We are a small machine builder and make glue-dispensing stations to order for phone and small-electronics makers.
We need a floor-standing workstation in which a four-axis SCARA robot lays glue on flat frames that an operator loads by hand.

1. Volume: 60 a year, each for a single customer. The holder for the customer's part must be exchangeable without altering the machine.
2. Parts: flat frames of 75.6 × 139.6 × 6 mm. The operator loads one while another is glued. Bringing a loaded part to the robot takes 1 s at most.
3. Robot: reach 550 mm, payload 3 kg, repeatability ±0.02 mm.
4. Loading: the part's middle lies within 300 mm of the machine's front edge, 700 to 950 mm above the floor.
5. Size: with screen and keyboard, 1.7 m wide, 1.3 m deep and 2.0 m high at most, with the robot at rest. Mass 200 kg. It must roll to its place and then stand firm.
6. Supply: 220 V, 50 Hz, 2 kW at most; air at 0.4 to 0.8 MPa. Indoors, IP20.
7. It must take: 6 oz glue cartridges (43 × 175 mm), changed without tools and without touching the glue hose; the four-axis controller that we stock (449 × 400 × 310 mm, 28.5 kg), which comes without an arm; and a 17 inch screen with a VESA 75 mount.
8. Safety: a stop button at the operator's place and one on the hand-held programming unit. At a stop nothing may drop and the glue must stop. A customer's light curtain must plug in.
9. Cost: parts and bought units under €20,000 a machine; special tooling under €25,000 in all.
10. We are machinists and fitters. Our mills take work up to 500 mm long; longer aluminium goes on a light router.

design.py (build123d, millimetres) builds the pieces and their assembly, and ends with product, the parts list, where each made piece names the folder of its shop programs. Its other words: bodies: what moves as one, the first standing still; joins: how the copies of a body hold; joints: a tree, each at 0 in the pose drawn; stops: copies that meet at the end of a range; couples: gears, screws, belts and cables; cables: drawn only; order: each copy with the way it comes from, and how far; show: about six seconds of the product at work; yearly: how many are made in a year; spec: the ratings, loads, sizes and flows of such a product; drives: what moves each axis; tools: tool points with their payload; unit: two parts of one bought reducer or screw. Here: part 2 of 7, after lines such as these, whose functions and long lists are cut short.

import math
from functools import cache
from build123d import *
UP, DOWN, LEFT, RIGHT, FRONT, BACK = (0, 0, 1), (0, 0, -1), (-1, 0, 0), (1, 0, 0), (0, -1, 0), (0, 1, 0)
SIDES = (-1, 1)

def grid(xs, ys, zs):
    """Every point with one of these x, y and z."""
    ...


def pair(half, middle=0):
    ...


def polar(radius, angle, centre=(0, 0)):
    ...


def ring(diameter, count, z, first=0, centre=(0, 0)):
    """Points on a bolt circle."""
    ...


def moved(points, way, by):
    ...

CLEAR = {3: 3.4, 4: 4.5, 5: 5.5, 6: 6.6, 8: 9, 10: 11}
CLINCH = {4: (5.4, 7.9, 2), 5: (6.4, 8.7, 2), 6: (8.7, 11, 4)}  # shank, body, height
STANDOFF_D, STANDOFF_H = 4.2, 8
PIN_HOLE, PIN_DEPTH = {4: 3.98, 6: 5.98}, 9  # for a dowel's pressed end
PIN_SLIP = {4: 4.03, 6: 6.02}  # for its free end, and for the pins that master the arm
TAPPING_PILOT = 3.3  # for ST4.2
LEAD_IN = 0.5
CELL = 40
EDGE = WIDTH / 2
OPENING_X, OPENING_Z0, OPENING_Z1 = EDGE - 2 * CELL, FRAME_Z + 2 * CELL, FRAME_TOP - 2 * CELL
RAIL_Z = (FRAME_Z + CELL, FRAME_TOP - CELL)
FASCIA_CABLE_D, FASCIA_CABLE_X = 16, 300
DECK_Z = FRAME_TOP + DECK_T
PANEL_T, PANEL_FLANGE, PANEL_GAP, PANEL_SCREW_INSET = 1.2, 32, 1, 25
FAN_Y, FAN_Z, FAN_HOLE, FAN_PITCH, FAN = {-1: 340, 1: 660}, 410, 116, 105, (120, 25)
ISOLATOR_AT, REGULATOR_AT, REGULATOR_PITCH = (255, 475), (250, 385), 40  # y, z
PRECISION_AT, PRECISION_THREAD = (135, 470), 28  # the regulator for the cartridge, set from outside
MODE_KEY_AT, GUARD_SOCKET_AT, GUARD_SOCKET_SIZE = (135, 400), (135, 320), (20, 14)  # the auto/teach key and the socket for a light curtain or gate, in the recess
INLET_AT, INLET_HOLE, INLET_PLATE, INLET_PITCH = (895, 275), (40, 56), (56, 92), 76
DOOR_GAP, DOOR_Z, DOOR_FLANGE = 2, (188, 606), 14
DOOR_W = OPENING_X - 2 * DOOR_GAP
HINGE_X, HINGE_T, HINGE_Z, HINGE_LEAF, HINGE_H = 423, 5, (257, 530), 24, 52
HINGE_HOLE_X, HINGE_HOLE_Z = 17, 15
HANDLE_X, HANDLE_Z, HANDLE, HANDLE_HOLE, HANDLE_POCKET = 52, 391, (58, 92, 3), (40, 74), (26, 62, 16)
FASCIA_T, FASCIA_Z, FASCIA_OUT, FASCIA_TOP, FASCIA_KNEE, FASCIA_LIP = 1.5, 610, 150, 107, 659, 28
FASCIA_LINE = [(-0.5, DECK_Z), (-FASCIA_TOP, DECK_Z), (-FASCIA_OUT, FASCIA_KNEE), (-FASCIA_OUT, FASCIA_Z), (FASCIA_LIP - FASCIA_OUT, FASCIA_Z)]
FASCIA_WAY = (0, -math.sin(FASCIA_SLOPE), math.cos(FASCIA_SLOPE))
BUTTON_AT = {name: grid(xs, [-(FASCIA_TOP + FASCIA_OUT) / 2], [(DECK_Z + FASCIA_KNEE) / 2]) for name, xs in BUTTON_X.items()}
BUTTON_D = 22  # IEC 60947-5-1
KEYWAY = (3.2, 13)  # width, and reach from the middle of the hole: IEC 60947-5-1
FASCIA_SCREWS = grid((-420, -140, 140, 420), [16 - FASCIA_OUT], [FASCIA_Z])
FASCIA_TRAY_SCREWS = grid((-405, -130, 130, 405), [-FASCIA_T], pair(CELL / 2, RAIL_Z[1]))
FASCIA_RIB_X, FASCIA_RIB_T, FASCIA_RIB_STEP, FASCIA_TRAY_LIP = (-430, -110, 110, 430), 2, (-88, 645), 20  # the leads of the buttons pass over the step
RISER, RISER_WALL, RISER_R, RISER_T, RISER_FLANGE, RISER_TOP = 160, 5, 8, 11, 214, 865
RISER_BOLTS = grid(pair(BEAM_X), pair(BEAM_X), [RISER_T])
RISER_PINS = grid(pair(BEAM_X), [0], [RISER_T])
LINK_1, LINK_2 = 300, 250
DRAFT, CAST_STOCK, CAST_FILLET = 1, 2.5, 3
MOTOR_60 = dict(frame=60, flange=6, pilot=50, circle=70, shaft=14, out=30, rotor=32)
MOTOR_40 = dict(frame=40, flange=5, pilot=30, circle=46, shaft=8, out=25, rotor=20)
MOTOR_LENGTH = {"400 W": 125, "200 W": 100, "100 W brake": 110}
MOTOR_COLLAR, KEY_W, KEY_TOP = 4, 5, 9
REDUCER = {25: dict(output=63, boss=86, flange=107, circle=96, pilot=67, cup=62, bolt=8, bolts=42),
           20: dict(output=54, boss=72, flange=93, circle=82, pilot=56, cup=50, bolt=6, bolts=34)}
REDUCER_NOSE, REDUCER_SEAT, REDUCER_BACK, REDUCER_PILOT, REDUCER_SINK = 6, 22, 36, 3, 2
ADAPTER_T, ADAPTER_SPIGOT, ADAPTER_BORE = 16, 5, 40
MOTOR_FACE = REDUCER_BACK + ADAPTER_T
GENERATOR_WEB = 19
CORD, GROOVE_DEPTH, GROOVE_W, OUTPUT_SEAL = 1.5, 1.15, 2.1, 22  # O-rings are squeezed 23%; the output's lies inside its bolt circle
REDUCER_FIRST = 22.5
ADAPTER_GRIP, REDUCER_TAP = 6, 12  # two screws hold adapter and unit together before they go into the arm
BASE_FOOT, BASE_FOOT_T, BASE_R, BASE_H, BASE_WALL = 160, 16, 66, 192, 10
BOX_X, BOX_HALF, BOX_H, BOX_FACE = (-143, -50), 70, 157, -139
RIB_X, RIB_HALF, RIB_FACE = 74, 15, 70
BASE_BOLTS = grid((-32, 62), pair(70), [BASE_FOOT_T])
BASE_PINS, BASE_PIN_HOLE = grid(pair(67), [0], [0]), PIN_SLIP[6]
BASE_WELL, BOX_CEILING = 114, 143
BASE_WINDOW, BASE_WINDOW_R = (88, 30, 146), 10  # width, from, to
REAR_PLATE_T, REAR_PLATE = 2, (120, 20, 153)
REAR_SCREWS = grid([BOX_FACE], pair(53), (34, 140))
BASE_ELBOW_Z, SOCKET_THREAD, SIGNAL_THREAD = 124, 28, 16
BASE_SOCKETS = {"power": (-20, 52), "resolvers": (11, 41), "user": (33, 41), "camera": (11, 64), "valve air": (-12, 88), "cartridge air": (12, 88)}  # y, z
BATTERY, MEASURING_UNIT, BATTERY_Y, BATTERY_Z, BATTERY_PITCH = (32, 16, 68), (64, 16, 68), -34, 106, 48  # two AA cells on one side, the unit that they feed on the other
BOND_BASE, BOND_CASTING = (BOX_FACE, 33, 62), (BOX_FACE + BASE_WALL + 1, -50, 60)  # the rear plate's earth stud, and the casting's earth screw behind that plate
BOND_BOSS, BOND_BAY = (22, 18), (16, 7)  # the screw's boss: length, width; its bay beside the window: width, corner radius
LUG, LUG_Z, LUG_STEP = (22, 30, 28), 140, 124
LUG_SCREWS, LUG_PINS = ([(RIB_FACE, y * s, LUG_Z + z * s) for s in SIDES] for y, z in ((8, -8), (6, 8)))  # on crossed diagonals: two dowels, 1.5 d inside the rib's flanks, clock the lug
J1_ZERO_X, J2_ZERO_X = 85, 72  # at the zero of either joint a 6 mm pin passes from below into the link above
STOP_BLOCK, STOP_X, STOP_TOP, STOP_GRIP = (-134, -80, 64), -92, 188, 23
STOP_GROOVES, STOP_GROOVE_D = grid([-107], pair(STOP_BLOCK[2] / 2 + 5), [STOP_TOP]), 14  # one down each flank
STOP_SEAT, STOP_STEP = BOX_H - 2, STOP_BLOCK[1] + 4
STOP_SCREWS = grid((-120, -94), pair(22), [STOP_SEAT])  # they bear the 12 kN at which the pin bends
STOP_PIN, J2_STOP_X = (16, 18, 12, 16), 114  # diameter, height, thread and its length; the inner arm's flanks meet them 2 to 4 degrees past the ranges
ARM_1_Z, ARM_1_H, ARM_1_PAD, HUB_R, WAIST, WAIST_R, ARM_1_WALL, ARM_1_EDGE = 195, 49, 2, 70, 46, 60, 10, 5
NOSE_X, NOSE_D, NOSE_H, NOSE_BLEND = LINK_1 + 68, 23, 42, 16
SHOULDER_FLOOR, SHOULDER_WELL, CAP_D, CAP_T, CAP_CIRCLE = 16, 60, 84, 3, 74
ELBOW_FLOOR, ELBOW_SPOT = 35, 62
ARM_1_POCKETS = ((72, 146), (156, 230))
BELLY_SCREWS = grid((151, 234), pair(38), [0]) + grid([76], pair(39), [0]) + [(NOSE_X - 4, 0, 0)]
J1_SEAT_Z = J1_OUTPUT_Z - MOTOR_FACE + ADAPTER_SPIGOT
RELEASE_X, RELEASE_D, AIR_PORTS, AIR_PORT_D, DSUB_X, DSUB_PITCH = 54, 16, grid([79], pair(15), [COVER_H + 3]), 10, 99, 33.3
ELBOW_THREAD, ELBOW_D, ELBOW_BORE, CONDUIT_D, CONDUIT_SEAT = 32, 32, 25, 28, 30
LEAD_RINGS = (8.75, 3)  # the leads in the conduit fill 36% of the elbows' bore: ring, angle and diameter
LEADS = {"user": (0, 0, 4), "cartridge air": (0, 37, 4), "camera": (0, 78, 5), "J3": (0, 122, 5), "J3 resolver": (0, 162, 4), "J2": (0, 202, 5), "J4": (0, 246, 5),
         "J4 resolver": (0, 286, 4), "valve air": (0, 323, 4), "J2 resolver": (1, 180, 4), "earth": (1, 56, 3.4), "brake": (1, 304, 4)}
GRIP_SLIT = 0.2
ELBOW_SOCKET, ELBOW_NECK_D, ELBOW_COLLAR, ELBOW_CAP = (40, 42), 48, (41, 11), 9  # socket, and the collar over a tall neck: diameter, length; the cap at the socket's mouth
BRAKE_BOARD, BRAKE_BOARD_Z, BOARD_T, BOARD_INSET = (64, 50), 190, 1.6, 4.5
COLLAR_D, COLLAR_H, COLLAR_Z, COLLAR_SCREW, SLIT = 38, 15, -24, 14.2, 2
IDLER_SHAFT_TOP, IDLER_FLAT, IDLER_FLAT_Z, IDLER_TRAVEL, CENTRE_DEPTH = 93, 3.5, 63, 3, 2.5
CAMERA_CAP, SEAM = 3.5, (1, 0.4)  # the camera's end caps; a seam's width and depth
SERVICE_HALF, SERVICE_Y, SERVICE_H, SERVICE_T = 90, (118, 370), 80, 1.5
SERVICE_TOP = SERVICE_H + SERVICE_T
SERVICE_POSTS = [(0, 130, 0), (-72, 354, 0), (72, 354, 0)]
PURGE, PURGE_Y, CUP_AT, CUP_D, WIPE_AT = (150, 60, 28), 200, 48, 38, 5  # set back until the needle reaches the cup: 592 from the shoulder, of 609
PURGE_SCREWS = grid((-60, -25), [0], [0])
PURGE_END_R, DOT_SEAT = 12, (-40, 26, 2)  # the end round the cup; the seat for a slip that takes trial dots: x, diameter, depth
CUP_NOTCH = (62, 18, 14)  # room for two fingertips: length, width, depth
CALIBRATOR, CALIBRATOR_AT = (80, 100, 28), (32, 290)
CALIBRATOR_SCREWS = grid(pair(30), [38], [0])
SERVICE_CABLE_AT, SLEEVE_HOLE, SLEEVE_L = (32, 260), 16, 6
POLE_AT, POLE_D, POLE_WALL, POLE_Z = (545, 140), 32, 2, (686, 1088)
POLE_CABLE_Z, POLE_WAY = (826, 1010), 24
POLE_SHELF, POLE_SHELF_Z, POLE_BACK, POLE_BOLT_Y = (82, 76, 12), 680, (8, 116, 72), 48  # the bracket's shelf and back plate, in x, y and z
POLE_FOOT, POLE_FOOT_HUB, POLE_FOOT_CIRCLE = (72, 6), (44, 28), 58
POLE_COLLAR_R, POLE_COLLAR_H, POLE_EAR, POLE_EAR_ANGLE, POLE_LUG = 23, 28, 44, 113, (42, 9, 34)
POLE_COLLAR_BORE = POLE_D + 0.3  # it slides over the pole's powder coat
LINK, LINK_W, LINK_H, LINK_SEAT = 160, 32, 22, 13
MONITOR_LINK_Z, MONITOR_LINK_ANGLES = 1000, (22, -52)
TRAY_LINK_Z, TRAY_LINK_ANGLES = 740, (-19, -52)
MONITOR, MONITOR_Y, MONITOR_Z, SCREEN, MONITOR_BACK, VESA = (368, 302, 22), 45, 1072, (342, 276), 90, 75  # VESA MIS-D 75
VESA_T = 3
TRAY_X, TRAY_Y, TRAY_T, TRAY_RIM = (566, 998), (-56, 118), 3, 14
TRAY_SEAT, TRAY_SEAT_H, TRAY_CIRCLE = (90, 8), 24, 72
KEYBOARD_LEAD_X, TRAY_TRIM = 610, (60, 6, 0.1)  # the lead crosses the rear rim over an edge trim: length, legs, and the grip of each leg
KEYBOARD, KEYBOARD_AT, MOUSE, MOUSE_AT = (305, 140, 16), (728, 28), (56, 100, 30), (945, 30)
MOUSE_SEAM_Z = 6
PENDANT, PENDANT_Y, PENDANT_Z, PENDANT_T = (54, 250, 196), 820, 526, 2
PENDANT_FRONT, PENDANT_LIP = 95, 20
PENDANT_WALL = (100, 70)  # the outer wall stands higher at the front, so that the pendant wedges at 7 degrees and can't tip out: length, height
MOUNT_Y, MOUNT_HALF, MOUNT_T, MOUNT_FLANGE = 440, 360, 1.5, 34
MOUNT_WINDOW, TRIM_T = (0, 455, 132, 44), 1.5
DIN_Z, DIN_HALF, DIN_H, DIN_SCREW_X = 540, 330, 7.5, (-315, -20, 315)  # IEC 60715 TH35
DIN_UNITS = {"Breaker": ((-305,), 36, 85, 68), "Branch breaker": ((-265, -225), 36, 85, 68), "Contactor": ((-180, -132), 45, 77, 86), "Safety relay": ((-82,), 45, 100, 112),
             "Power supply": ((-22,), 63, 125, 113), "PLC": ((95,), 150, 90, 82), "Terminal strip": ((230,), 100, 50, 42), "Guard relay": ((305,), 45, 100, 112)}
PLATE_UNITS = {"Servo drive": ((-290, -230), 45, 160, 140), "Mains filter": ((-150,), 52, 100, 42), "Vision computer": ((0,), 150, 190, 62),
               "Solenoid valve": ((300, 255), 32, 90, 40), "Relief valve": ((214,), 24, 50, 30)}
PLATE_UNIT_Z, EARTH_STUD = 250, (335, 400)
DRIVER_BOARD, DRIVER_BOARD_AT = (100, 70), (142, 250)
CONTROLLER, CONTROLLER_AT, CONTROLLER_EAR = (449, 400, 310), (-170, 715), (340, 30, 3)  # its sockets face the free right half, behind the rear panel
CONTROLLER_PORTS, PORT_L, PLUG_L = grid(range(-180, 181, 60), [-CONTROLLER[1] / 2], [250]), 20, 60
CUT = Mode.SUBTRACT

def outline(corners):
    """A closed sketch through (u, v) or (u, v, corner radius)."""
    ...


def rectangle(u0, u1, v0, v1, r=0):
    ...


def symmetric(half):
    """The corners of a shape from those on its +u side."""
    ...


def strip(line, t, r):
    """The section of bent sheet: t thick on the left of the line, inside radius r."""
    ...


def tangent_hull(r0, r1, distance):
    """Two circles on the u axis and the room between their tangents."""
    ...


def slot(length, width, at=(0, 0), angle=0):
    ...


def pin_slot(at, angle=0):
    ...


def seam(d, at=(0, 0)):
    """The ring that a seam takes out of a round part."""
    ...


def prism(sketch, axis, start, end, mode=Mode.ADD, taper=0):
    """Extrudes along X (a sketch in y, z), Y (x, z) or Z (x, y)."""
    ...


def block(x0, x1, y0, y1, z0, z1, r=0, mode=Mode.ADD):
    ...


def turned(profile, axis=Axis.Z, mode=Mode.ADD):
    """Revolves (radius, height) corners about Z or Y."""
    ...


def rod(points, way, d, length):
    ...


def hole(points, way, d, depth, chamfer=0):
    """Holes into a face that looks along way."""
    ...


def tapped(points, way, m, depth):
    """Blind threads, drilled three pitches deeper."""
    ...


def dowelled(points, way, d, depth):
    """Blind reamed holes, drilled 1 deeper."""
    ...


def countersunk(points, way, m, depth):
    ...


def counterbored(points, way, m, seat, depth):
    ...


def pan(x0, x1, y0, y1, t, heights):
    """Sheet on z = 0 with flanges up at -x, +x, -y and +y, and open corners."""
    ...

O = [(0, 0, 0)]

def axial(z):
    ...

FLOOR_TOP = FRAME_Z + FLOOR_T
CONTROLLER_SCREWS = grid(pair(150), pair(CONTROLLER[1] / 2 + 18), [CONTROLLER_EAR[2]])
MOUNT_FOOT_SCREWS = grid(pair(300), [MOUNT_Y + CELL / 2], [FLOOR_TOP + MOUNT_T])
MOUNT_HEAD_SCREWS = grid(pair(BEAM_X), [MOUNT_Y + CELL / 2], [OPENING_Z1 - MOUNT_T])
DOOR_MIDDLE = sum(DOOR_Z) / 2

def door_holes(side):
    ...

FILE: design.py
@cache
def make_door(side):
    """Its face lies on z = 0; y runs up the door from its middle; side 1 has its hinges at +x."""
    x0, x1 = sorted((side * DOOR_GAP, side * (DOOR_GAP + DOOR_W)))
    with BuildPart() as p:
        pan(x0, x1, *pair((DOOR_Z[1] - DOOR_Z[0]) / 2), PANEL_T, [DOOR_FLANGE] * 4)
        hole(door_holes(side), DOWN, CLINCH[5][0], PANEL_T)
        block(*pair(HANDLE_HOLE[0] / 2, side * HANDLE_X), *pair(HANDLE_HOLE[1] / 2, HANDLE_Z - DOOR_MIDDLE), 0, PANEL_T, 1, CUT)
    return p.part


HINGE_KNUCKLE, HINGE_PIN = 2 * HINGE_T - 0.4, 4


@cache
def make_frame_leaf():
    """The pin's axis is z; the leaf lies toward +x."""
    with BuildPart() as p:
        prism(rectangle(0, HINGE_LEAF, *pair(HINGE_H / 2), 2), "Y", 0, HINGE_T)
        rod(axial(-HINGE_H / 2), UP, HINGE_KNUCKLE, HINGE_H)
        block(*pair(HINGE_T), *pair(HINGE_T), *pair(HINGE_H / 4), mode=CUT)
        rod(axial(-HINGE_H / 2), UP, HINGE_PIN, HINGE_H)
        countersunk(grid([HINGE_HOLE_X], [0], pair(HINGE_HOLE_Z)), FRONT, 6, HINGE_T)
    return p.part


@cache
def make_door_leaf():
    with BuildPart() as p:
        prism(rectangle(-HINGE_LEAF, -HINGE_T - 0.2, *pair(HINGE_H / 2), 2), "Y", 0, HINGE_T)
        block(-2 * HINGE_T, 0, 0, HINGE_T - 0.2, *pair(HINGE_H / 4 - 0.05))
        rod(axial(0.05 - HINGE_H / 4), UP, HINGE_KNUCKLE, HINGE_H / 2 - 0.1)
        hole(axial(HINGE_H / 2), UP, HINGE_PIN + 0.1, HINGE_H)
        countersunk(grid([-HINGE_HOLE_X], [0], pair(HINGE_HOLE_Z)), FRONT, 5, HINGE_T)
    return p.part


@cache
def make_door_handle():
    """A flush pull that snaps into the door by two barbed arms."""
    (w, h, t), (hw, hh), (pw, ph, deep) = HANDLE, HANDLE_HOLE, HANDLE_POCKET
    arm, barb = hh / 2 - 0.1, 0.6
    with BuildPart() as p:
        prism(rectangle(*pair(w / 2), *pair(h / 2), 3), "Y", -t, 0)
        prism(rectangle(*pair(hw / 2 - 0.1), *pair(ph / 2 + 2), 2), "Y", 0, deep + 2)
        for s in SIDES:
            catch = [(deep + 2, ph / 2), (deep + 2, arm), (6, arm), (PANEL_T + 0.6, arm + barb), (PANEL_T, arm + barb), (PANEL_T, arm), (0.2, arm), (0.2, arm - 1.2), (deep, arm - 1.2), (deep, ph / 2)]
            prism(outline([(y, s * z) for y, z in catch]), "X", -6, 6)
        prism(rectangle(*pair(pw / 2, 4), *pair(ph / 2), 2), "Y", -t, deep, CUT)
    return p.part


@cache
def make_door_catch():
    with BuildPart() as p:
        block(-22, 22, -5, 14, 0, 3)
        for s in SIDES:
            prism(outline([(-4, 3), (14, 3), (14, 19), (PANEL_T - CELL / 2, 19), (PANEL_T - CELL / 2, 7), (-4, 7)]), "X", s * 8, s * 22)
        hole(O, DOWN, CLEAR[6], 3)
    return p.part


@cache
def make_fan():
    size, deep = FAN
    with BuildPart() as p:
        prism(rectangle(*pair(size / 2), *pair(size / 2), 6), "Y", 0, deep)
        for r in range(24, FAN_HOLE // 2, 7):
            turned([(r, 0), (r + 4, 0), (r + 4, deep), (r, deep)], Axis.Y, CUT)
        for w, h in ((size, 3), (3, size)):
            prism(rectangle(*pair(w / 2), *pair(h / 2)), "Y", 0, deep)
        hole(grid(pair(FAN_PITCH / 2), [0], pair(FAN_PITCH / 2)), FRONT, 4, deep)
    return p.part


@cache
def make_mains_inlet():
    (w, h), (hw, hh) = INLET_PLATE, INLET_HOLE
    with BuildPart() as p:
        prism(rectangle(*pair(w / 2), *pair(h / 2), 3), "Y", -3, 0)
        prism(rectangle(*pair(hw / 2 - 0.3), *pair(hh / 2 - 0.3), 2), "Y", 0, 34)
        prism(rectangle(-15, 15, -20, 4, 4), "Y", -3, 18, CUT)
        hole(grid([0], [-3], pair(INLET_PITCH / 2)), FRONT, CLEAR[4], 3)
    return p.part


@cache
def make_cable_sleeve(hole_d, length):
    """Rubber, with a collar; its shank is 2% over the hole that it lines."""
    r = hole_d / 2
    with BuildPart() as p:
        turned([(r - 1.5, 1.5), (r + 2, 1.5, 0.8), (r + 2, 0), (1.02 * r, 0), (1.02 * r, 1 - length), (r - 0.5, -length), (r - 1.5, -length)])
    return p.part


@cache
def make_grommet(hole_d):
    r = hole_d / 2
    with BuildPart() as p:
        turned([(r - 2.5, 2), (r + 1.2, 2, 0.8), (r + 1.2, 0), (r, 0), (r, -PANEL_T), (r + 1.2, -PANEL_T), (r + 1.2, -PANEL_T - 2, 0.8), (r - 2.5, -PANEL_T - 2)])
    return p.part


@cache
def make_filter_regulator():
    """Its back lies on y = 0."""
    with BuildPart() as p:
        prism(rectangle(-28, 28, -12, 33, 3), "Y", -2, 0)
        block(-20, 20, -46, -2, -16, 16, 4)
        rod([(0, -25, 16)], UP, 26, 30)
        rod([(0, -25, -16)], DOWN, 34, 58)
        rod([(0, -25, -74)], DOWN, 10, 14)
        rod([(0, -46, 0)], FRONT, 40, 18)
        rod([(-32, -25, 0)], RIGHT, 14, 64)
        hole(grid(pair(REGULATOR_PITCH / 2), [-2], [26]), FRONT, CLEAR[4], 2)
    return p.part


@cache
def make_precision_regulator():
    """Its body lies behind the wall, toward +z; the gauge is in its knob."""
    r = PRECISION_THREAD / 2
    with BuildPart() as p:
        turned([(0, -38), (r - 3, -38), (r - 3, -40), (r - 1, -40), (r - 1, -12), (r, -12), (r, 0), (20, 0), (20, 45, 2), (0, 45)])
    return p.part


# ======== Fascia and its controls

ALL_BUTTONS = [p for spots in BUTTON_AT.values() for p in spots]


@cache
def make_fascia():
    with BuildPart() as p:
        prism(strip(FASCIA_LINE, FASCIA_T, FASCIA_T), "X", *pair(EDGE - FASCIA_T))
        hole(ALL_BUTTONS, FASCIA_WAY, BUTTON_D + 0.3, FASCIA_T)
        hole(FASCIA_SCREWS, DOWN, CLEAR[4], FASCIA_T)
    return p.part


@cache
def make_fascia_end():
    top, slope, knee, foot, _ = FASCIA_LINE
    with BuildPart() as p:
        prism(outline([top, *((*c, 2 * FASCIA_T) for c in (slope, knee, foot)), (top[0], FASCIA_Z)]), "X", 0, FASCIA_T)
    return p.part


@cache
def make_fascia_tray():
    z0, z1 = FASCIA_Z + FASCIA_T, DECK_Z - FASCIA_T
    with BuildPart() as p:
        prism(strip([(6 - FASCIA_OUT, z0), (0, z0), (0, z1), (-FASCIA_TRAY_LIP, z1)], FASCIA_T, FASCIA_T), "X", *pair(EDGE - 6))
        hole(FASCIA_TRAY_SCREWS, FRONT, CLEAR[6], FASCIA_T)
        hole([(FASCIA_CABLE_X, -FASCIA_T, RAIL_Z[1])], FRONT, FASCIA_CABLE_D + 0.5, FASCIA_T)
        hole(moved(FASCIA_SCREWS, UP, FASCIA_T), DOWN, CLINCH[4][0], FASCIA_T)
    return p.part


@cache
def make_fascia_rib():
    """Welded into the tray's corner; the fascia's top lies on it."""
    (front, step), back, z0, z1, lip, c = FASCIA_RIB_STEP, -FASCIA_T, FASCIA_Z + 2 * FASCIA_T, DECK_Z - FASCIA_T, -FASCIA_TRAY_LIP - 1, 3
    with BuildPart() as p:
        prism(outline([(back - c, z0), (back, z0 + c), (back, z1 - FASCIA_T - c), (back - c, z1 - FASCIA_T), (lip, z1 - FASCIA_T), (lip, z1), (front, z1, 3), (front, step, 8),
                       (6 - FASCIA_OUT, step, 3), (6 - FASCIA_OUT, z0)]), "X", *pair(FASCIA_RIB_T / 2))
    return p.part


@cache
def make_switch_body(d, bezel, height, behind):
    """A panel switch with a threaded barrel; the panel's face is z = 0."""
    with BuildPart() as p:
        turned([(0, -behind), (d / 2 - 1, -behind), (d / 2 - 1, -12), (d / 2, -12), (d / 2, 0), (bezel / 2, 0), (bezel / 2, height, 1), (0, height)])
        hole(axial(height), UP, d / 2, height + 6)
    return p.part


@cache
def make_switch_cap(d, head, z0, z1):
    with BuildPart() as p:
        turned([(0, -6), (d / 4 - 0.05, -6), (d / 4 - 0.05, z0), (head / 2, z0), (head / 2, z1, (z1 - z0) / 2.5), (0, z1)])
    return p.part


@cache
def make_rotary_switch(bezel, height, behind):
    """A nose on its barrel takes the torque of the knob or key into the wall."""
    with BuildPart() as p:
        add(make_switch_body(BUTTON_D, bezel, height, behind))
        block(BUTTON_D / 2 - 1, KEYWAY[1] - 0.3, *pair(KEYWAY[0] / 2 - 0.1), 0.1 - PANEL_T, 0)
    return p.part


@cache
def make_isolator_knob():
    with BuildPart() as p:
        turned([(0, -6), (BUTTON_D / 4 - 0.05, -6), (BUTTON_D / 4 - 0.05, 13), (28, 13), (28, 24, 3), (0, 24)])
        block(-26, 26, -6, 6, 24, 42, 4)
    return p.part


@cache
def make_mode_key():
    """With its lock cylinder."""
    with BuildPart() as p:
        rod(axial(-6), UP, BUTTON_D / 2 - 0.1, 18)
        prism(outline(symmetric([(4, 12), (4, 16), (10, 19, 3), (10, 36, 6)])), "X", -1, 1)
    return p.part


@cache
def make_guard_plug():
    outside, high = GUARD_SOCKET_SIZE
    with BuildPart() as p:
        turned([(outside / 2 - 1, 5), (outside / 2 + 1, 5), (outside / 2 + 1, high + 18, 3), (0, high + 18), (0, high), (outside / 2 - 1, high)])
    return p.part


# ======== Riser: a welded column

@cache
def make_riser_flange(stock=0):
    with BuildPart() as p:
        block(*pair(RISER_FLANGE / 2), *pair(RISER_FLANGE / 2), -stock, RISER_T, 8)
        hole(axial(RISER_T), UP, 120, RISER_T + stock)
        hole(RISER_BOLTS, UP, CLEAR[8], RISER_T + stock)
        hole(RISER_PINS[:1], UP, PIN_SLIP[6], RISER_T + stock)
        if not stock:
            prism(pin_slot(RISER_PINS[1]), "Z", 0, RISER_T, CUT)
    return p.part


RISER_TUBE_L = RISER_TOP - DECK_Z - 2 * RISER_T


@cache
def make_riser_tube():
    with BuildPart() as p:
        block(*pair(RISER / 2), *pair(RISER / 2), 0, RISER_TUBE_L, RISER_R)
        block(*pair(RISER / 2 - RISER_WALL), *pair(RISER / 2 - RISER_WALL), 0, RISER_TUBE_L, RISER_R - RISER_WALL, CUT)
    return p.part


@cache
def make_riser_top(stock=0):
    with BuildPart() as p:
        block(*pair(RISER / 2), *pair(RISER / 2), -RISER_T, stock, RISER_R)
        hole(axial(stock), UP, 90, RISER_T + stock)
        hole(moved(BASE_BOLTS, UP, stock - BASE_FOOT_T), UP, 10, RISER_T + stock)
        hole(moved(BASE_PINS, UP, stock), UP, PIN_HOLE[6], RISER_T + stock)
    return p.part


# ======== Service block

@cache
def make_service_housing():
    """Drawn on its back: its top lies on z = 0, and it is turned over about y."""
    turned_over = lambda points, at: [(-at[0] - x, at[1] + y, 0) for x, y, _ in points]
    with BuildPart() as p:
        pan(*pair(SERVICE_HALF), *SERVICE_Y, SERVICE_T, [SERVICE_TOP - 0.5] * 4)
        hole(SERVICE_POSTS, DOWN, CLEAR[5], SERVICE_T)
        hole(turned_over(PURGE_SCREWS, (0, PURGE_Y)) + turned_over(CALIBRATOR_SCREWS, CALIBRATOR_AT), DOWN, CLEAR[4], SERVICE_T)
        hole(turned_over(O, SERVICE_CABLE_AT), DOWN, SLEEVE_HOLE, SERVICE_T)
    return p.part


@cache
def make_purge_block():
    w, d, h = PURGE
    with BuildPart() as p:
        prism(outline([(-w / 2, -d / 2, 4), (w / 2, -d / 2, PURGE_END_R), (w / 2, d / 2, PURGE_END_R), (-w / 2, d / 2, 4)]), "Z", 0, h)
        hole([(CUP_AT, 0, h)], UP, CUP_D + 0.4, h - 4)
        hole([(DOT_SEAT[0], 0, h)], UP, *DOT_SEAT[1:])
        prism(slot(*CUP_NOTCH[:2], (CUP_AT, 0), 45), "Z", h - CUP_NOTCH[2], h, CUT)
        block(*pair(14, WIPE_AT), -10, 10, h - 10, h, 5, CUT)
        tapped(PURGE_SCREWS, DOWN, 4, 11)
    return p.part


@cache
def make_purge_cup():
    r, h = CUP_D / 2, PURGE[2] - 4
    with BuildPart() as p:
        turned([(0, 0), (r, 0), (r, h), (r - 1, h), (r - 1, 1), (0, 1)])
    return p.part


@cache
def make_calibrator():
    w, d, h = CALIBRATOR
    with BuildPart() as p:
        block(*pair(w / 2), *pair(d / 2), 0, h, 4)
        hole([(-19, 0, h), (16, 0, h)], UP, 26, h - 6)
        hole(CALIBRATOR_SCREWS, DOWN, 4, 10)
    return p.part


# ======== Console

POLE_BRACKET_SCREWS = grid([EDGE + POLE_BACK[0]], pair(POLE_BOLT_Y, POLE_AT[1]), pair(CELL / 2, RAIL_Z[1]))
POLE_BOLTS = ring(POLE_FOOT_CIRCLE, 4, POLE_SHELF_Z, 45, POLE_AT)
POLE_HOLES = [(POLE_D / 2, 0, z - POLE_Z[0]) for z in POLE_CABLE_Z]
POLE_SET_SCREWS = [((POLE_FOOT_HUB[0] / 2, 0, 18), RIGHT), ((0, POLE_FOOT_HUB[0] / 2, 18), BACK)]


@cache
def make_pole_bracket():
    """Bolted into both slots of the side rail."""
    (out, wide, t), (back, long, high) = POLE_SHELF, POLE_BACK
    with BuildPart() as p:
        prism(rectangle(*pair(long / 2, POLE_AT[1]), *pair(high / 2, RAIL_Z[1]), 6), "X", EDGE, EDGE + back)
        prism(rectangle(*pair(wide / 2, POLE_AT[1]), POLE_SHELF_Z - t, POLE_SHELF_Z, 2), "X", EDGE + back, EDGE + out)
        hole(POLE_BRACKET_SCREWS, RIGHT, CLEAR[8], back)
        hole(POLE_BOLTS, UP, CLEAR[6], t)
        hole([(*POLE_AT, POLE_SHELF_Z)], UP, POLE_WAY, t)
    return p.part


@cache
def make_pole_foot():
    (d, t), (hub, h), r = POLE_FOOT, POLE_FOOT_HUB, POLE_D / 2 + 0.1
    seat = POLE_Z[0] - POLE_SHELF_Z
    with BuildPart() as p:
        turned([(POLE_WAY / 2, 0), (d / 2, 0), (d / 2, t - 1), (d / 2 - 1, t), (hub / 2, t), (hub / 2, h - 2), (hub / 2 - 2, h), (r + LEAD_IN, h), (r, h - LEAD_IN), (r, seat), (POLE_WAY / 2, seat)])
        hole(ring(POLE_FOOT_CIRCLE, 4, t, 45), UP, CLEAR[6], t)
        for at, way in POLE_SET_SCREWS:
            hole([at], way, 6, hub / 2)
    return p.part


@cache
def make_pole():
    with BuildPart() as p:
        rod(O, UP, POLE_D, POLE_Z[1] - POLE_Z[0])
        hole(O, DOWN, POLE_D - 2 * POLE_WALL, POLE_Z[1] - POLE_Z[0])
        hole(POLE_HOLES, RIGHT, SLEEVE_HOLE, POLE_D / 2)
    return p.part


@cache
def make_pole_plug():
    r = POLE_D / 2
    with BuildPart() as p:
        turned([(0, -12), (r - POLE_WALL - 0.5, -12), (r - POLE_WALL + 0.4, -10), (r - POLE_WALL + 0.4, 0), (r, 0), (r, 3, 2), (0, 3)])
    return p.part


POLE_EAR_AT = polar(POLE_EAR, POLE_EAR_ANGLE)
POLE_CLAMP_SCREW = (-POLE_LUG[2], -POLE_LUG[1], -POLE_COLLAR_H / 2)


@cache
def make_pole_collar():
    """A slit clamp round the pole, with an ear for the first link; its top is z = 0."""
    reach, half, _ = POLE_LUG
    with BuildPart() as p:
        with BuildSketch() as s:
            add(tangent_hull(POLE_COLLAR_R, LINK_W / 2, POLE_EAR), rotation=POLE_EAR_ANGLE)
            add(rectangle(-reach, 0, -half, half, 2))
            for side in SIDES:
                fillet(s.vertices().sort_by_distance((-POLE_COLLAR_R, side * half, 0))[0], 4.5)
        extrude(amount=-POLE_COLLAR_H)
        hole(axial(-POLE_COLLAR_H), DOWN, POLE_COLLAR_BORE, POLE_COLLAR_H, LEAD_IN)
        hole([(*POLE_EAR_AT, 0)], UP, 8, POLE_COLLAR_H)
        hole([POLE_CLAMP_SCREW], FRONT, 6, 2 * half)
        hole([POLE_CLAMP_SCREW], FRONT, CLEAR[6], half)
        block(-reach, 0, *pair(SLIT / 2), -POLE_COLLAR_H, 0, mode=CUT)
    return p.part


@cache
def make_console_link():
    with BuildPart() as p:
        prism(slot(LINK + LINK_W, LINK_W, (LINK / 2, 0)), "Z", 0, LINK_H)
        counterbored(axial(LINK_H), UP, 8, LINK_H - LINK_SEAT, LINK_H)
        hole([(LINK, 0, LINK_H)], UP, 8, LINK_H)
    return p.part


def link_pivots(angles):
    first = (POLE_AT[0] + POLE_EAR_AT[0], POLE_AT[1] + POLE_EAR_AT[1])
    second = polar(LINK, angles[0], first)
    return first, second, polar(LINK, angles[1], second)


MONITOR_PIVOTS, TRAY_PIVOTS = link_pivots(MONITOR_LINK_ANGLES), link_pivots(TRAY_LINK_ANGLES)
VESA_HOLES = grid(pair(VESA / 2), [MONITOR_BACK], pair(VESA / 2, MONITOR_Z))
TRAY_SEAT_Z = TRAY_LINK_Z + 2 * LINK_H
TRAY_Z = TRAY_SEAT_Z + TRAY_SEAT_H
TRAY_SCREWS = ring(TRAY_CIRCLE, 4, TRAY_T, 45, TRAY_PIVOTS[2])


@cache
def make_monitor_bracket():
    pivot = MONITOR_PIVOTS[2][1]
    with BuildPart() as p:
        prism(strip([(MONITOR_BACK, MONITOR_Z + 50), (MONITOR_BACK, MONITOR_LINK_Z), (pivot + 16, MONITOR_LINK_Z)], VESA_T, VESA_T), "X", -50, 50)
        hole(VESA_HOLES, FRONT, CLEAR[4], VESA_T)
        hole([(0, pivot, MONITOR_LINK_Z)], DOWN, CLEAR[8], VESA_T)
    return p.part


@cache
def make_monitor():
    w, h, t = MONITOR
    with BuildPart() as p:
        prism(rectangle(*pair(w / 2), *pair(h / 2, MONITOR_Z), 4), "Y", MONITOR_Y, MONITOR_Y + t)
        prism(rectangle(*pair(w / 2 - 40), *pair(h / 2 - 40, MONITOR_Z), 30), "Y", MONITOR_Y + t, MONITOR_BACK, taper=35)
        prism(rectangle(*pair(SCREEN[0] / 2), *pair(SCREEN[1] / 2, MONITOR_Z)), "Y", MONITOR_Y, MONITOR_Y + 5, CUT)
        hole(VESA_HOLES, BACK, 4, 10)
    return p.part


@cache
def make_screen():
    with BuildPart() as p:
        prism(rectangle(*pair(SCREEN[0] / 2), *pair(SCREEN[1] / 2, MONITOR_Z)), "Y", MONITOR_Y + 2, MONITOR_Y + 5)
    return p.part


@cache
def make_tray_seat():
    (d, t), h, r = TRAY_SEAT, TRAY_SEAT_H, LINK_W / 2
    with BuildPart() as p:
        turned([(0, 0), (r, 0), (r, h - t - 8), (r + 8, h - t), (d / 2 - 1, h - t), (d / 2, h - t + 1), (d / 2, h), (0, h)])
        counterbored(axial(h), UP, 8, h - LINK_SEAT, h)
        hole(ring(TRAY_CIRCLE, 4, h, 45), UP, 4, t)
    return p.part


@cache
def make_keyboard_tray():
    with BuildPart() as p:
        pan(*TRAY_X, *TRAY_Y, TRAY_T, [TRAY_RIM] * 4)
        hole(TRAY_SCREWS, UP, CLEAR[4], TRAY_T)
    return p.part


@cache
def make_tray_trim():
    """A rubber channel that grips the tray's rim; the rim's edge is z = 0."""
    (length, legs, grip), t = TRAY_TRIM, TRIM_T
    jaw, back = TRAY_T / 2 - grip, TRAY_T / 2 + t
    with BuildPart() as p:
        prism(outline(symmetric([(jaw, 0), (jaw, -legs), (back, -legs), (back, t, t)])), "X", *pair(length / 2))
    return p.part


@cache
def make_keyboard():
    w, d, h = KEYBOARD
    with BuildPart() as p:
        prism(outline([(-d / 2, 3), (d / 2, 3), (d / 2, h, 2), (-d / 2, h - 2, 2)]), "X", *pair(w / 2))
        rod(grid(pair(w / 2 - 15), pair(d / 2 - 15), [0]), UP, 14, 3)
        with Locations((0, 0, h)):
            with GridLocations(19, 20, 15, 6):
                Box(15, 16, 8)
    return p.part


@cache
def make_mouse():
    w, d, h = MOUSE
    with BuildPart() as p:
        prism(slot(d, w, angle=90), "Z", 0, h)
        fillet(p.edges().group_by(Axis.Z)[-1], 0.75 * h)
        prism(slot(d + 2, w + 2, angle=90) - slot(d - 2 * SEAM[1], w - 2 * SEAM[1], angle=90), "Z", *pair(SEAM[0] / 2, MOUSE_SEAM_Z), CUT)
        block(*pair(SEAM[0] / 2), 0, d, h / 2, h, mode=CUT)  # between its two buttons
    return p.part


PENDANT_SCREWS = grid([EDGE + PENDANT_T], pair(100, PENDANT_Y), [RAIL_Z[1] - CELL / 2])


@cache
def make_pendant_holder():
    """Its shelf lies on z = 0."""
    floor, out, (y0, y1), (length, high) = PENDANT_Z - PENDANT_T, EDGE + PENDANT[0] + 12, pair(PENDANT[1] / 2 + 8, PENDANT_Y), PENDANT_WALL
    with BuildPart() as p:
        pan(EDGE, out, y0, y1, PENDANT_T, [RAIL_Z[1] - floor - 5, high, PENDANT_FRONT, PENDANT_LIP])
        prism(rectangle(y0 + length, y1 + 20, PENDANT_LIP, high + 20, 8), "X", out - PENDANT_T, out, CUT)
        hole(moved(PENDANT_SCREWS, DOWN, floor), RIGHT, CLEAR[6], PENDANT_T)
    return p.part


@cache
def make_pendant():
    t, w, h = PENDANT
    with BuildPart() as p:
        prism(rectangle(*pair(w / 2), 0, h, 18), "X", *pair(t / 2))
        fillet(p.edges().filter_by(Axis.X, reverse=True), 5)
        prism(rectangle(-70, 95, 40, h - 35, 4), "X", t / 2 - 2, t / 2, CUT)
        rod([(t / 2, -95, h - 34)], RIGHT, 16, 8)
        rod([(t / 2 + 8, -95, h - 34)], RIGHT, 30, 10)
    return p.part


# ======== Switchgear. Each unit's back lies on y = 0.

def unit_screws(name):
    xs, _, h, _ = PLATE_UNITS[name]
    return grid(xs, [MOUNT_Y], pair(h / 2 + 8, PLATE_UNIT_Z))


def board_holes(size):
    return grid(pair(size[0] / 2 - BOARD_INSET), pair(size[1] / 2 - BOARD_INSET), [0])


DIN_SCREWS = grid(DIN_SCREW_X, [MOUNT_Y], [DIN_Z])
UNIT_SCREWS = [p for name in PLATE_UNITS for p in unit_screws(name)]
DRIVER_STANDOFFS = [(DRIVER_BOARD_AT[0] + u, MOUNT_Y + MOUNT_T, DRIVER_BOARD_AT[1] + v) for u, v, _ in board_holes(DRIVER_BOARD)]
EARTH = (EARTH_STUD[0], MOUNT_Y, EARTH_STUD[1])


@cache
def make_mounting_plate():
    back, (x, z, w, h) = MOUNT_Y + MOUNT_FLANGE, MOUNT_WINDOW
    with BuildPart() as p:
        prism(strip([(back, OPENING_Z1), (MOUNT_Y, OPENING_Z1), (MOUNT_Y, FLOOR_TOP), (back, FLOOR_TOP)], MOUNT_T, MOUNT_T), "X", *pair(MOUNT_HALF))
        hole(MOUNT_FOOT_SCREWS, UP, CLEAR[6], MOUNT_T)
        hole(MOUNT_HEAD_SCREWS, DOWN, CLEAR[6], MOUNT_T)
        hole(DIN_SCREWS + UNIT_SCREWS, FRONT, TAPPING_PILOT, MOUNT_T)
        hole(DRIVER_STANDOFFS, BACK, STANDOFF_D, MOUNT_T)
        hole([EARTH], FRONT, CLEAR[6], MOUNT_T)
        prism(slot(w, h, (x, z)), "Y", MOUNT_Y, MOUNT_Y + MOUNT_T, CUT)
    return p.part


@cache
def make_edge_trim():
    """A rubber channel round the mounting plate's window."""
    (_, _, w, h), t = MOUNT_WINDOW, TRIM_T
    with BuildPart() as p:
        prism(slot(w, h), "Y", 0, MOUNT_T)
        for y in (-t, MOUNT_T):
            prism(slot(w + 2, h + 2), "Y", y, y + t)
        prism(slot(w - 2 * t, h - 2 * t), "Y", -t, MOUNT_T + t, CUT)
    return p.part


@cache
def make_din_rail():
    half = [(-DIN_H + 1, 17.5), (-DIN_H, 17.5), (-DIN_H, 12.5), (-1, 12.5)]
    with BuildPart() as p:
        prism(outline([(0, 13.5), (1 - DIN_H, 13.5), *half, *((y, -z) for y, z in reversed(half)), (1 - DIN_H, -13.5), (0, -13.5)]), "X", *pair(DIN_HALF))
        hole(grid(DIN_SCREW_X, [0], [0]), BACK, CLEAR[4], 1)
    return p.part

@cache
def make_din_unit(name):
    _, w, h, d = DIN_UNITS[name]
    with BuildPart() as p:
        side = [(0, 17.5), (1, 17.5), (1, 15), (3, 15), (3, h / 2), (-0.65 * d, h / 2), (-0.65 * d, h / 4), (-d, h / 4)]
        prism(outline(side + [(y, -z) for y, z in reversed(side)]), "X", *pair(w / 2))
    return p.part


@cache
def make_plate_unit(name):
    _, w, h, d = PLATE_UNITS[name]
    with BuildPart() as p:
        prism(rectangle(*pair(w / 2), *pair(h / 2 + 14), 2), "Y", -2, 0)
        prism(rectangle(*pair(w / 2), *pair(h / 2), 2), "Y", -d, -2)
        prism(rectangle(*pair(w / 4), -h / 3, 0, 1), "Y", -d - 8, -d)
        hole(grid([0], [0], pair(h / 2 + 8)), BACK, CLEAR[4], 2)
    return p.part


@cache
def make_controller():
    (w, d, h), (wide, out, t) = CONTROLLER, CONTROLLER_EAR
    with BuildPart() as p:
        block(*pair(w / 2), *pair(d / 2), 0, h, 4)
        rod(CONTROLLER_PORTS, FRONT, 30, PORT_L)
        for z in range(30, 160, 20):
            block(40, 200, -d / 2, 4 - d / 2, z, z + 8, mode=CUT)
        block(*pair(wide / 2), *pair(d / 2 + out), 0, t, 4)
        hole(CONTROLLER_SCREWS, UP, CLEAR[6], t)
    return p.part


@cache
def make_board(size):
    with BuildPart() as p:
        block(*pair(size[0] / 2), *pair(size[1] / 2), 0, BOARD_T)
        hole(board_holes(size), DOWN, 3.2, BOARD_T)
    return p.part


# ======== Motors and reducers. A motor's face is z = 0, and its shaft points to +z.

def motor_of(power):
    return MOTOR_40 if power.startswith("100") else MOTOR_60


def motor_holes(motor, z=0):
    return ring(motor["circle"], 4 if motor is MOTOR_60 else 2, z, 45)


@cache
def make_stator(power):
    m, length = motor_of(power), MOTOR_LENGTH[power]
    half, corner = m["frame"] / 2, m["circle"] / 2 / math.sqrt(2) - 4.2
    with BuildPart() as p:
        block(*pair(half), *pair(half), -m["flange"], 0, 5 if m is MOTOR_60 else 3)
        for w, h in ((half, corner), (corner, half)):
            block(-w, w, -h, h, -length, -m["flange"], 2)
        rod(O, UP, m["pilot"] - 0.02, 2.5)
        block(-9, 9, -half - 7, -half, 8 - length, 32 - length, 1)
        turned([(0, 2.5), (m["shaft"] / 2 + 1.55, 2.5), (m["shaft"] / 2 + 1.55, -11.95), (m["rotor"] / 2 + 0.3, -11.95), (m["rotor"] / 2 + 0.3, -rotor_end(power) - 0.05),
                (4.05, -rotor_end(power) - 0.05), (4.05, 6 - length), (0, 6 - length)], mode=CUT)
        hole(motor_holes(m), UP, CLEAR[4], m["flange"])
    return p.part


def rotor_end(power):
    return {"400 W": 80, "200 W": 55}.get(power, 46)


@cache
def make_rotor(power):
    m, end = motor_of(power), rotor_end(power)
    r, collar = m["shaft"] / 2, MOTOR_COLLAR if m is MOTOR_60 else 2.5
    with BuildPart() as p:
        turned([(0, m["out"]), (r - LEAD_IN, m["out"]), (r, m["out"] - LEAD_IN), (r, collar), (r + 1.5, collar), (r + 1.5, -12), (m["rotor"] / 2, -12), (m["rotor"] / 2, -end),
                (4, -end), (4, 7 - MOTOR_LENGTH[power]), (0, 7 - MOTOR_LENGTH[power])])
        if m is MOTOR_60:
            block(0, KEY_TOP, *pair(KEY_W / 2), 8, m["out"] - 2)
            hole(axial(m["out"]), UP, 5, 14)
        else:
            block(IDLER_FLAT, r, -r, r, collar + 1, m["out"], mode=CUT)
    return p.part


def reducer_bolts(size, z):
    return ring(REDUCER[size]["circle"], 8, z, REDUCER_FIRST)


def output_bolts(size, z=0, centre=(0, 0)):
    return ring(REDUCER[size]["bolts"], 8, z, REDUCER_FIRST, centre)


def holding_screws(size, z):
    return ring(REDUCER[size]["circle"], 2, z)


@cache
def make_circular_spline(size):
    """With the unit's housing and the outer ring of its crossed roller bearing."""
    u = REDUCER[size]
    out, boss, flange, pilot, cup = (u[k] / 2 for k in ("output", "boss", "flange", "pilot", "cup"))
    with BuildPart() as p:
        turned([(out + 0.05, REDUCER_NOSE), (boss - 1, REDUCER_NOSE), (boss - 0.01, REDUCER_NOSE + 1), (boss - 0.01, REDUCER_SEAT), (flange, REDUCER_SEAT), (flange, REDUCER_BACK),
                (pilot - 0.01, REDUCER_BACK), (pilot - 0.01, REDUCER_BACK + REDUCER_PILOT), (cup + 0.05, REDUCER_BACK + REDUCER_PILOT),
                (cup + 0.05, 17.05), (out + 4.05, 17.05), (out + 4.05, 8.95), (out + 0.05, 8.95)])
        hole(reducer_bolts(size, REDUCER_BACK), UP, CLEAR[5], REDUCER_BACK - REDUCER_SEAT)
        hole(holding_screws(size, REDUCER_BACK), UP, 4, REDUCER_TAP)
    return p.part


@cache
def make_flexspline(size):
    """With the output flange and the inner ring of the crossed roller bearing."""
    u = REDUCER[size]
    out, cup, seal = u["output"] / 2 - 0.01, u["cup"] / 2, OUTPUT_SEAL / 2
    with BuildPart() as p:
        turned([(10, 0), (seal, 0), (seal, GROOVE_DEPTH), (seal + GROOVE_W, GROOVE_DEPTH), (seal + GROOVE_W, 0), (out - LEAD_IN, 0), (out, LEAD_IN), (out, 9), (out + 4, 9), (out + 4, 17),
                (cup, 17), (cup, REDUCER_BACK), (cup - 1, REDUCER_BACK), (cup - 1, 17), (10, 17)])
        hole(output_bolts(size), DOWN, u["bolt"], 14)
    return p.part


@cache
def make_wave_generator(size):
    r, shoulder, bottom = REDUCER[size]["cup"] / 2 - 1.05, MOTOR_FACE - MOTOR_COLLAR, MOTOR_FACE - MOTOR_60["out"] - 0.5
    with BuildPart() as p:
        turned([(CLEAR[5] / 2, GENERATOR_WEB), (12, GENERATOR_WEB), (12, 26), (r, 26), (r, 35), (12, 35), (12, shoulder), (7.01, shoulder), (7.01, bottom), (CLEAR[5] / 2, bottom)])
        block(0, KEY_TOP + 0.3, *pair(KEY_W / 2 + 0.01), bottom, shoulder, mode=CUT)
    return p.part


@cache
def make_adapter(size):
    """The flange between reducer (z = 0) and motor. The shoulder's has a spigot for the base."""
    u, t, c = REDUCER[size], ADAPTER_T, LEAD_IN
    flange, pilot, motor, bore = u["flange"] / 2, u["pilot"] / 2, MOTOR_60["pilot"] / 2, ADAPTER_BORE / 2
    spigot, seat = u["boss"] / 2 - 0.02, t - ADAPTER_SPIGOT * (size == 25)
    rim = [(flange, seat), (spigot, seat), (spigot, t - c), (spigot - c, t)] if size == 25 else [(flange, t - c), (flange - c, t)]
    with BuildPart() as p:
        turned([(pilot + GROOVE_W, 0), (flange - c, 0), (flange, c), *rim, (motor + GROOVE_W, t), (motor + GROOVE_W, t - GROOVE_DEPTH), (motor + 0.3, t - GROOVE_DEPTH), (motor, t - GROOVE_DEPTH - 0.3),
                (motor, t - 4), (bore, t - 4), (bore, REDUCER_PILOT + 0.5), (pilot, REDUCER_PILOT + 0.5), (pilot, GROOVE_DEPTH + 0.3), (pilot + 0.3, GROOVE_DEPTH), (pilot + GROOVE_W, GROOVE_DEPTH)])
        hole(reducer_bolts(size, 0), DOWN, CLEAR[5], t)
        counterbored(holding_screws(size, seat), UP, 4, seat - ADAPTER_GRIP, seat)
        tapped(motor_holes(MOTOR_60, t), UP, 4, 7.5)
    return p.part


# ======== Base

def drafted(r, z0, z1, at=(0, 0), mode=Mode.ADD, draft=DRAFT):
    """A round boss or pocket of radius r at z0 that narrows toward z1."""
    with Locations(Plane((*at, z0), z_dir=UP if z1 > z0 else DOWN)):
        Cone(r, r - abs(z1 - z0) * math.tan(math.radians(draft)), abs(z1 - z0), align=(Align.CENTER, Align.CENTER, Align.MIN), mode=mode)


@cache
def base_outside():
    """As cast, parted at the top of the foot."""
    with BuildPart() as p:
        prism(rectangle(*BOX_X, *pair(BOX_HALF), 10), "Z", BASE_FOOT_T, BOX_H, taper=DRAFT)
        prism(rectangle(BASE_R - 20, RIB_X, *pair(RIB_HALF), 4), "Z", BASE_FOOT_T, BOX_H, taper=DRAFT)
        drafted(BASE_R, BASE_FOOT_T, BASE_H + CAST_STOCK)
        fillet([e for e in p.edges() if e.length > 100 and e.geom_type != GeomType.CIRCLE and abs(math.hypot(e.center().X, e.center().Y) - BASE_R + 1) < 2 and abs(e.center().Y) > 5], 5)
        prism(rectangle(*pair(BASE_FOOT / 2), *pair(BASE_FOOT / 2), 10), "Z", BASE_FOOT_T, -CAST_STOCK, taper=DRAFT)
    return p.part


@cache
def base_inside():
    """The room that the core leaves, with its prints."""
    r, neck, well = BASE_R - BASE_WALL - 1, REDUCER[25]["boss"] / 2 - CAST_STOCK, BASE_WELL / 2 - CAST_STOCK
    with BuildPart() as box:
        block(BOX_FACE + BASE_WALL, BOX_X[1] - BASE_WALL - 2, *pair(BOX_HALF - BASE_WALL - 1), BASE_FOOT_T + 9, BOX_CEILING, 6)
        fillet(box.edges().filter_by(Plane.XY), CAST_FILLET)
        x, y, z = BOND_CASTING
        prism(slot(2 * BOND_BOSS[1], BOND_BOSS[1], (y - BOND_BOSS[1] / 2, z)), "X", BOX_FACE, x + BOND_BOSS[0], CUT)
    with BuildPart() as p:
        turned([(0, -30), (r - 1, -30), (r, BASE_FOOT_T), (r - 1, J1_SEAT_Z - 13, 4), (neck, J1_SEAT_Z - 13), (neck, J1_SEAT_Z + CAST_STOCK), (well, J1_SEAT_Z + CAST_STOCK), (well - 1.5, BASE_H + 30), (0, BASE_H + 30)])
        add(box.part)
        prism(rectangle(-32, 32, BASE_FOOT_T + 9, J1_SEAT_Z - 20, 6), "X", BOX_X[1] - 20, -30)
    return p.part


@cache
def make_base():
    u, (wide, z0, z1) = REDUCER[25], BASE_WINDOW
    with BuildPart() as p:
        add(base_outside())
        add(base_inside(), mode=CUT)
        block(BOX_FACE, RIB_X + 20, -100, 100, 0, BASE_H, mode=Mode.INTERSECT)
        hole(axial(BASE_H), UP, BASE_WELL, BASE_H - J1_SEAT_Z)
        hole(axial(J1_SEAT_Z), UP, u["boss"], 14, LEAD_IN)
        hole(reducer_bolts(25, J1_SEAT_Z), UP, 5, 14)
        hole(BASE_BOLTS, UP, CLEAR[10], BASE_FOOT_T)
        dowelled(BASE_PINS[1:], DOWN, BASE_PIN_HOLE, PIN_DEPTH)
        prism(pin_slot(BASE_PINS[0]), "Z", 0, PIN_DEPTH, CUT)
        prism(rectangle(*pair(wide / 2), z0, z1, BASE_WINDOW_R), "X", BOX_FACE, BOX_FACE + BASE_WALL + 1, CUT)
        hole(REAR_SCREWS, LEFT, 4, BASE_WALL + 2)
        prism(rectangle(BOND_CASTING[1] - BOND_BAY[0] / 2, 0, *pair(BOND_BAY[0] / 2, BOND_CASTING[2]), BOND_BAY[1]), "X", BOX_FACE, BOND_CASTING[0], CUT)
        tapped([BOND_CASTING], LEFT, 6, 13)
        block(RIB_FACE, RIB_X + 5, -30, 30, LUG_STEP, BOX_H + 1, mode=CUT)
        tapped(LUG_SCREWS, RIGHT, 4, 8)
        dowelled(LUG_PINS, RIGHT, PIN_HOLE[4], PIN_DEPTH)
        block(BOX_X[0], STOP_STEP, -BOX_HALF, BOX_HALF, STOP_SEAT, BOX_H + 1, mode=CUT)
        hole(STOP_SCREWS, UP, 8, STOP_SEAT - BOX_CEILING + CAST_FILLET)
    return p.part


def unit_holes(y=0, z=0, x=0):
    """Those of the battery or the measuring unit."""
    return grid([x], [y], pair(BATTERY_PITCH / 2, z))


def rear_sockets(*names):
    return [(BOX_FACE - REAR_PLATE_T, *BASE_SOCKETS[name]) for name in names]


BATTERY_SCREWS = unit_holes(BATTERY_Y, BATTERY_Z, BOX_FACE) + unit_holes(-BATTERY_Y, BATTERY_Z, BOX_FACE)
POWER_SOCKET, SIGNAL_SOCKETS, BASE_AIR_PORTS = rear_sockets("power"), rear_sockets("resolvers", "user", "camera"), rear_sockets("valve air", "cartridge air")


@cache
def make_rear_plate():
    wide, z0, z1 = REAR_PLATE
    with BuildPart() as p:
        prism(rectangle(*pair(wide / 2), z0, z1, 5), "X", BOX_FACE - REAR_PLATE_T, BOX_FACE)
        hole(REAR_SCREWS, RIGHT, CLEAR[4], REAR_PLATE_T)
        hole(BATTERY_SCREWS, RIGHT, CLEAR[3], REAR_PLATE_T)
        hole([(BOX_FACE, 0, BASE_ELBOW_Z)], RIGHT, ELBOW_THREAD + 0.4, REAR_PLATE_T)
        hole(POWER_SOCKET, LEFT, SOCKET_THREAD + 0.4, REAR_PLATE_T)
        hole(SIGNAL_SOCKETS, LEFT, SIGNAL_THREAD + 0.4, REAR_PLATE_T)
        hole(BASE_AIR_PORTS, LEFT, AIR_PORT_D + 0.3, REAR_PLATE_T)
    return p.part


@cache
def make_base_unit(size):
    """The battery or the measuring unit, which stand on the rear plate."""
    out, wide, high = size
    with BuildPart() as p:
        prism(rectangle(*pair(wide / 2), *pair(high / 2), 3), "X", 0, out)
        hole(unit_holes(), LEFT, 3, 8)
    return p.part


@cache
def make_bulkhead(thread, outside, height, bore):
    """A shell or coupling through a plate whose face is z = 0."""
    with BuildPart() as p:
        turned([(bore / 2, -12), (thread / 2, -12), (thread / 2, 0), (outside / 2, 0), (outside / 2, 4), (outside / 2 - 1, 4), (outside / 2 - 1, height), (bore / 2, height)])
    return p.part


@cache
def make_socket(thread, outside, height):
    """A keyed circular connector."""
    r = thread / 2 - 2
    with BuildPart() as p:
        add(make_bulkhead(thread, outside, height, 2 * r))
        rod(axial(-12), UP, 2 * r, height + 6)
        block(r - 1.5, r + 0.5, -1, 1, height - 6, height)
    return p.part


@cache
def make_conduit_elbow(neck, rise, bend, reach):
    """It leaves its plate along z and ends in a socket along +x."""
    with BuildPart() as p:
        with BuildLine(Plane.XZ) as way:
            FilletPolyline((0, 0), (0, rise), (reach, rise), radius=bend)
        with BuildSketch():
            Circle(ELBOW_D / 2)
        sweep(path=way.line)
        turned([(0, -12), (ELBOW_THREAD / 2, -12), (ELBOW_THREAD / 2, 0), (26, 0), (26, 3), (ELBOW_NECK_D / 2, 3), (ELBOW_NECK_D / 2, neck, 1), (0, neck)])
        if neck > ELBOW_COLLAR[1]:
            rod(axial(neck), UP, *ELBOW_COLLAR)
            prism(seam(ELBOW_NECK_D), "Z", *pair(SEAM[0] / 2, neck / 2), CUT)
        rod([(reach, 0, rise)], LEFT, *ELBOW_SOCKET)
        prism(seam(ELBOW_SOCKET[0], (0, rise)), "X", *pair(SEAM[0] / 2, reach - ELBOW_CAP), CUT)
        with BuildSketch():
            Circle(ELBOW_BORE / 2)
        sweep(path=way.line, mode=CUT)
        hole(O, UP, ELBOW_BORE, 12)
        hole([(reach, 0, rise)], RIGHT, CONDUIT_D + 0.5, CONDUIT_SEAT)
    return p.part


def lead_place(name):
    number, angle, _ = LEADS[name]
    return polar(LEAD_RINGS[number], angle)


@cache
def make_lead_grip():
    """A rubber insert, 2% over the elbow's bore, that takes the pull off the leads' plugs. Each hole is slit to the rim, so that a lead goes in from the side."""
    r = ELBOW_BORE / 2
    with BuildPart() as p:
        turned([(0, -12), (1.02 * r, -12), (1.02 * r, -1), (r - 0.5, 0), (0, 0)])
        for name, (number, angle, d) in LEADS.items():
            hole([(*lead_place(name), 0)], UP, d, 12)
            prism(slot(r, GRIP_SLIT, polar(LEAD_RINGS[number] + r / 2, angle), angle), "Z", -12, 0, CUT)
    return p.part


@cache
def make_calibration_lug():
    out, wide, high = LUG
    with BuildPart() as p:
        prism(rectangle(*pair(wide / 2), *pair(high / 2, LUG_Z), 3), "X", RIB_FACE, RIB_FACE + out)
        counterbored(moved(LUG_SCREWS, RIGHT, out), RIGHT, 4, out - 10, out)
        dowelled(LUG_PINS, LEFT, PIN_SLIP[4], 8)
        hole([(J1_ZERO_X, 0, LUG_Z + high / 2)], UP, PIN_SLIP[6], high)
    return p.part


@cache
def make_stop_block():
    x0, x1, wide = STOP_BLOCK
    high = STOP_TOP - STOP_SEAT
    with BuildPart() as p:
        block(x0, x1, *pair(wide / 2), STOP_SEAT, STOP_TOP, 3)
        hole(STOP_GROOVES, UP, STOP_GROOVE_D, high)
        counterbored(moved(STOP_SCREWS, UP, high), UP, 8, high - STOP_GRIP, high)
        tapped([(STOP_X, 0, STOP_TOP)], UP, STOP_PIN[2], STOP_PIN[3] + 2)
    return p.part


# ======== Inner arm

def inner_arm_plan(inset=0):
    with BuildSketch() as s:
        with Locations((0, 0), (LINK_1, 0)):
            Circle(HUB_R - inset)
        add(rectangle(0, LINK_1, *pair(WAIST - inset)))
        fillet([v for v in s.vertices() if abs(abs(v.Y) - WAIST + inset) < 0.01], WAIST_R + inset)
    return s.sketch


@cache
def inner_arm_casting():
    """Parted at its underside."""
    z0, ceiling, room = -CAST_STOCK, ARM_1_H - ARM_1_WALL, HUB_R - ARM_1_WALL
    with BuildPart() as nose:
        with BuildSketch(Plane.XY.offset(z0)) as s:
            with Locations((LINK_1, 0)):
                Circle(HUB_R - 3)
            with Locations((NOSE_X, 0)):
                Circle(NOSE_D / 2)
            fillet([v for v in s.vertices() if abs(v.Y) > 1], NOSE_BLEND)
        extrude(amount=NOSE_H - z0, taper=DRAFT)
        fillet(nose.edges().group_by(Axis.Z)[-1], ARM_1_EDGE)
    with BuildPart() as p:
        prism(inner_arm_plan(), "Z", z0, ARM_1_H, taper=DRAFT)
        fillet(p.edges().group_by(Axis.Z)[-1], ARM_1_EDGE)
        add(nose.part)
        for x in (0, LINK_1):
            drafted(48, ARM_1_H, ARM_1_H + ARM_1_PAD + CAST_STOCK, (x, 0), draft=10)
        for x0, x1 in ARM_1_POCKETS:
            prism(rectangle(x0, x1, *pair(WAIST - ARM_1_WALL), 14), "Z", z0, ceiling, CUT, 2)
        fillet(p.edges().filter_by_position(Axis.Z, ceiling - 0.1, ceiling + 0.1).filter_by(lambda e: 0 < e.center().X < LINK_1), CAST_FILLET)
        prism(slot(50, 18, (J1_ZERO_X - 16, 0)), "Z", ceiling, z0, taper=2)
        drafted(room, z0, ELBOW_FLOOR + 4, (LINK_1, 0), CUT, 2)
        drafted(28, ELBOW_FLOOR + 4, ELBOW_FLOOR - CAST_STOCK, (LINK_1, 0), draft=10)
        turned([(42, z0), (room, z0), (room - 1.5, ceiling, 4), (43.5, ceiling, 4)], mode=CUT)
        drafted(SHOULDER_WELL / 2 - 1.5, ARM_1_H + ARM_1_PAD + CAST_STOCK, SHOULDER_FLOOR + CAST_STOCK, mode=CUT, draft=2)
    return p.part


ARM_1_TOP = ARM_1_H + ARM_1_PAD


@cache
def make_inner_arm():
    with BuildPart() as p:
        add(inner_arm_casting())
        block(-100, LINK_1 + 100, -100, 100, 0, ARM_1_TOP, mode=Mode.INTERSECT)
        hole(O, DOWN, REDUCER[25]["output"], REDUCER_SINK, LEAD_IN)
        hole([(LINK_1, 0, ARM_1_TOP)], UP, REDUCER[20]["output"], REDUCER_SINK, LEAD_IN)
        hole(axial(ARM_1_TOP), UP, SHOULDER_WELL, ARM_1_TOP - SHOULDER_FLOOR)
        hole(axial(ARM_1_TOP), UP, CAP_D + 0.6, CAP_T)
        hole([(LINK_1, 0, 0)], DOWN, ELBOW_SPOT, ELBOW_FLOOR)
        hole(output_bolts(25), DOWN, CLEAR[8], SHOULDER_FLOOR)
        hole(output_bolts(20, ARM_1_TOP, (LINK_1, 0)), UP, CLEAR[6], ARM_1_TOP)
        tapped(ring(CAP_CIRCLE, 3, ARM_1_TOP - CAP_T, 60), UP, 3, 7)
        tapped(BELLY_SCREWS, DOWN, 3, 8)
        dowelled([(J1_ZERO_X, 0, 0)], DOWN, PIN_SLIP[6], PIN_DEPTH)
        hole([(LINK_1 + J2_ZERO_X, 0, 0)], DOWN, PIN_SLIP[6], NOSE_H)
    return p.part


@cache
def make_shoulder_cap():
    with BuildPart() as p:
        rod(O, DOWN, CAP_D, CAP_T)
        countersunk(ring(CAP_CIRCLE, 3, 0, 60), UP, 3, CAP_T)
    return p.part
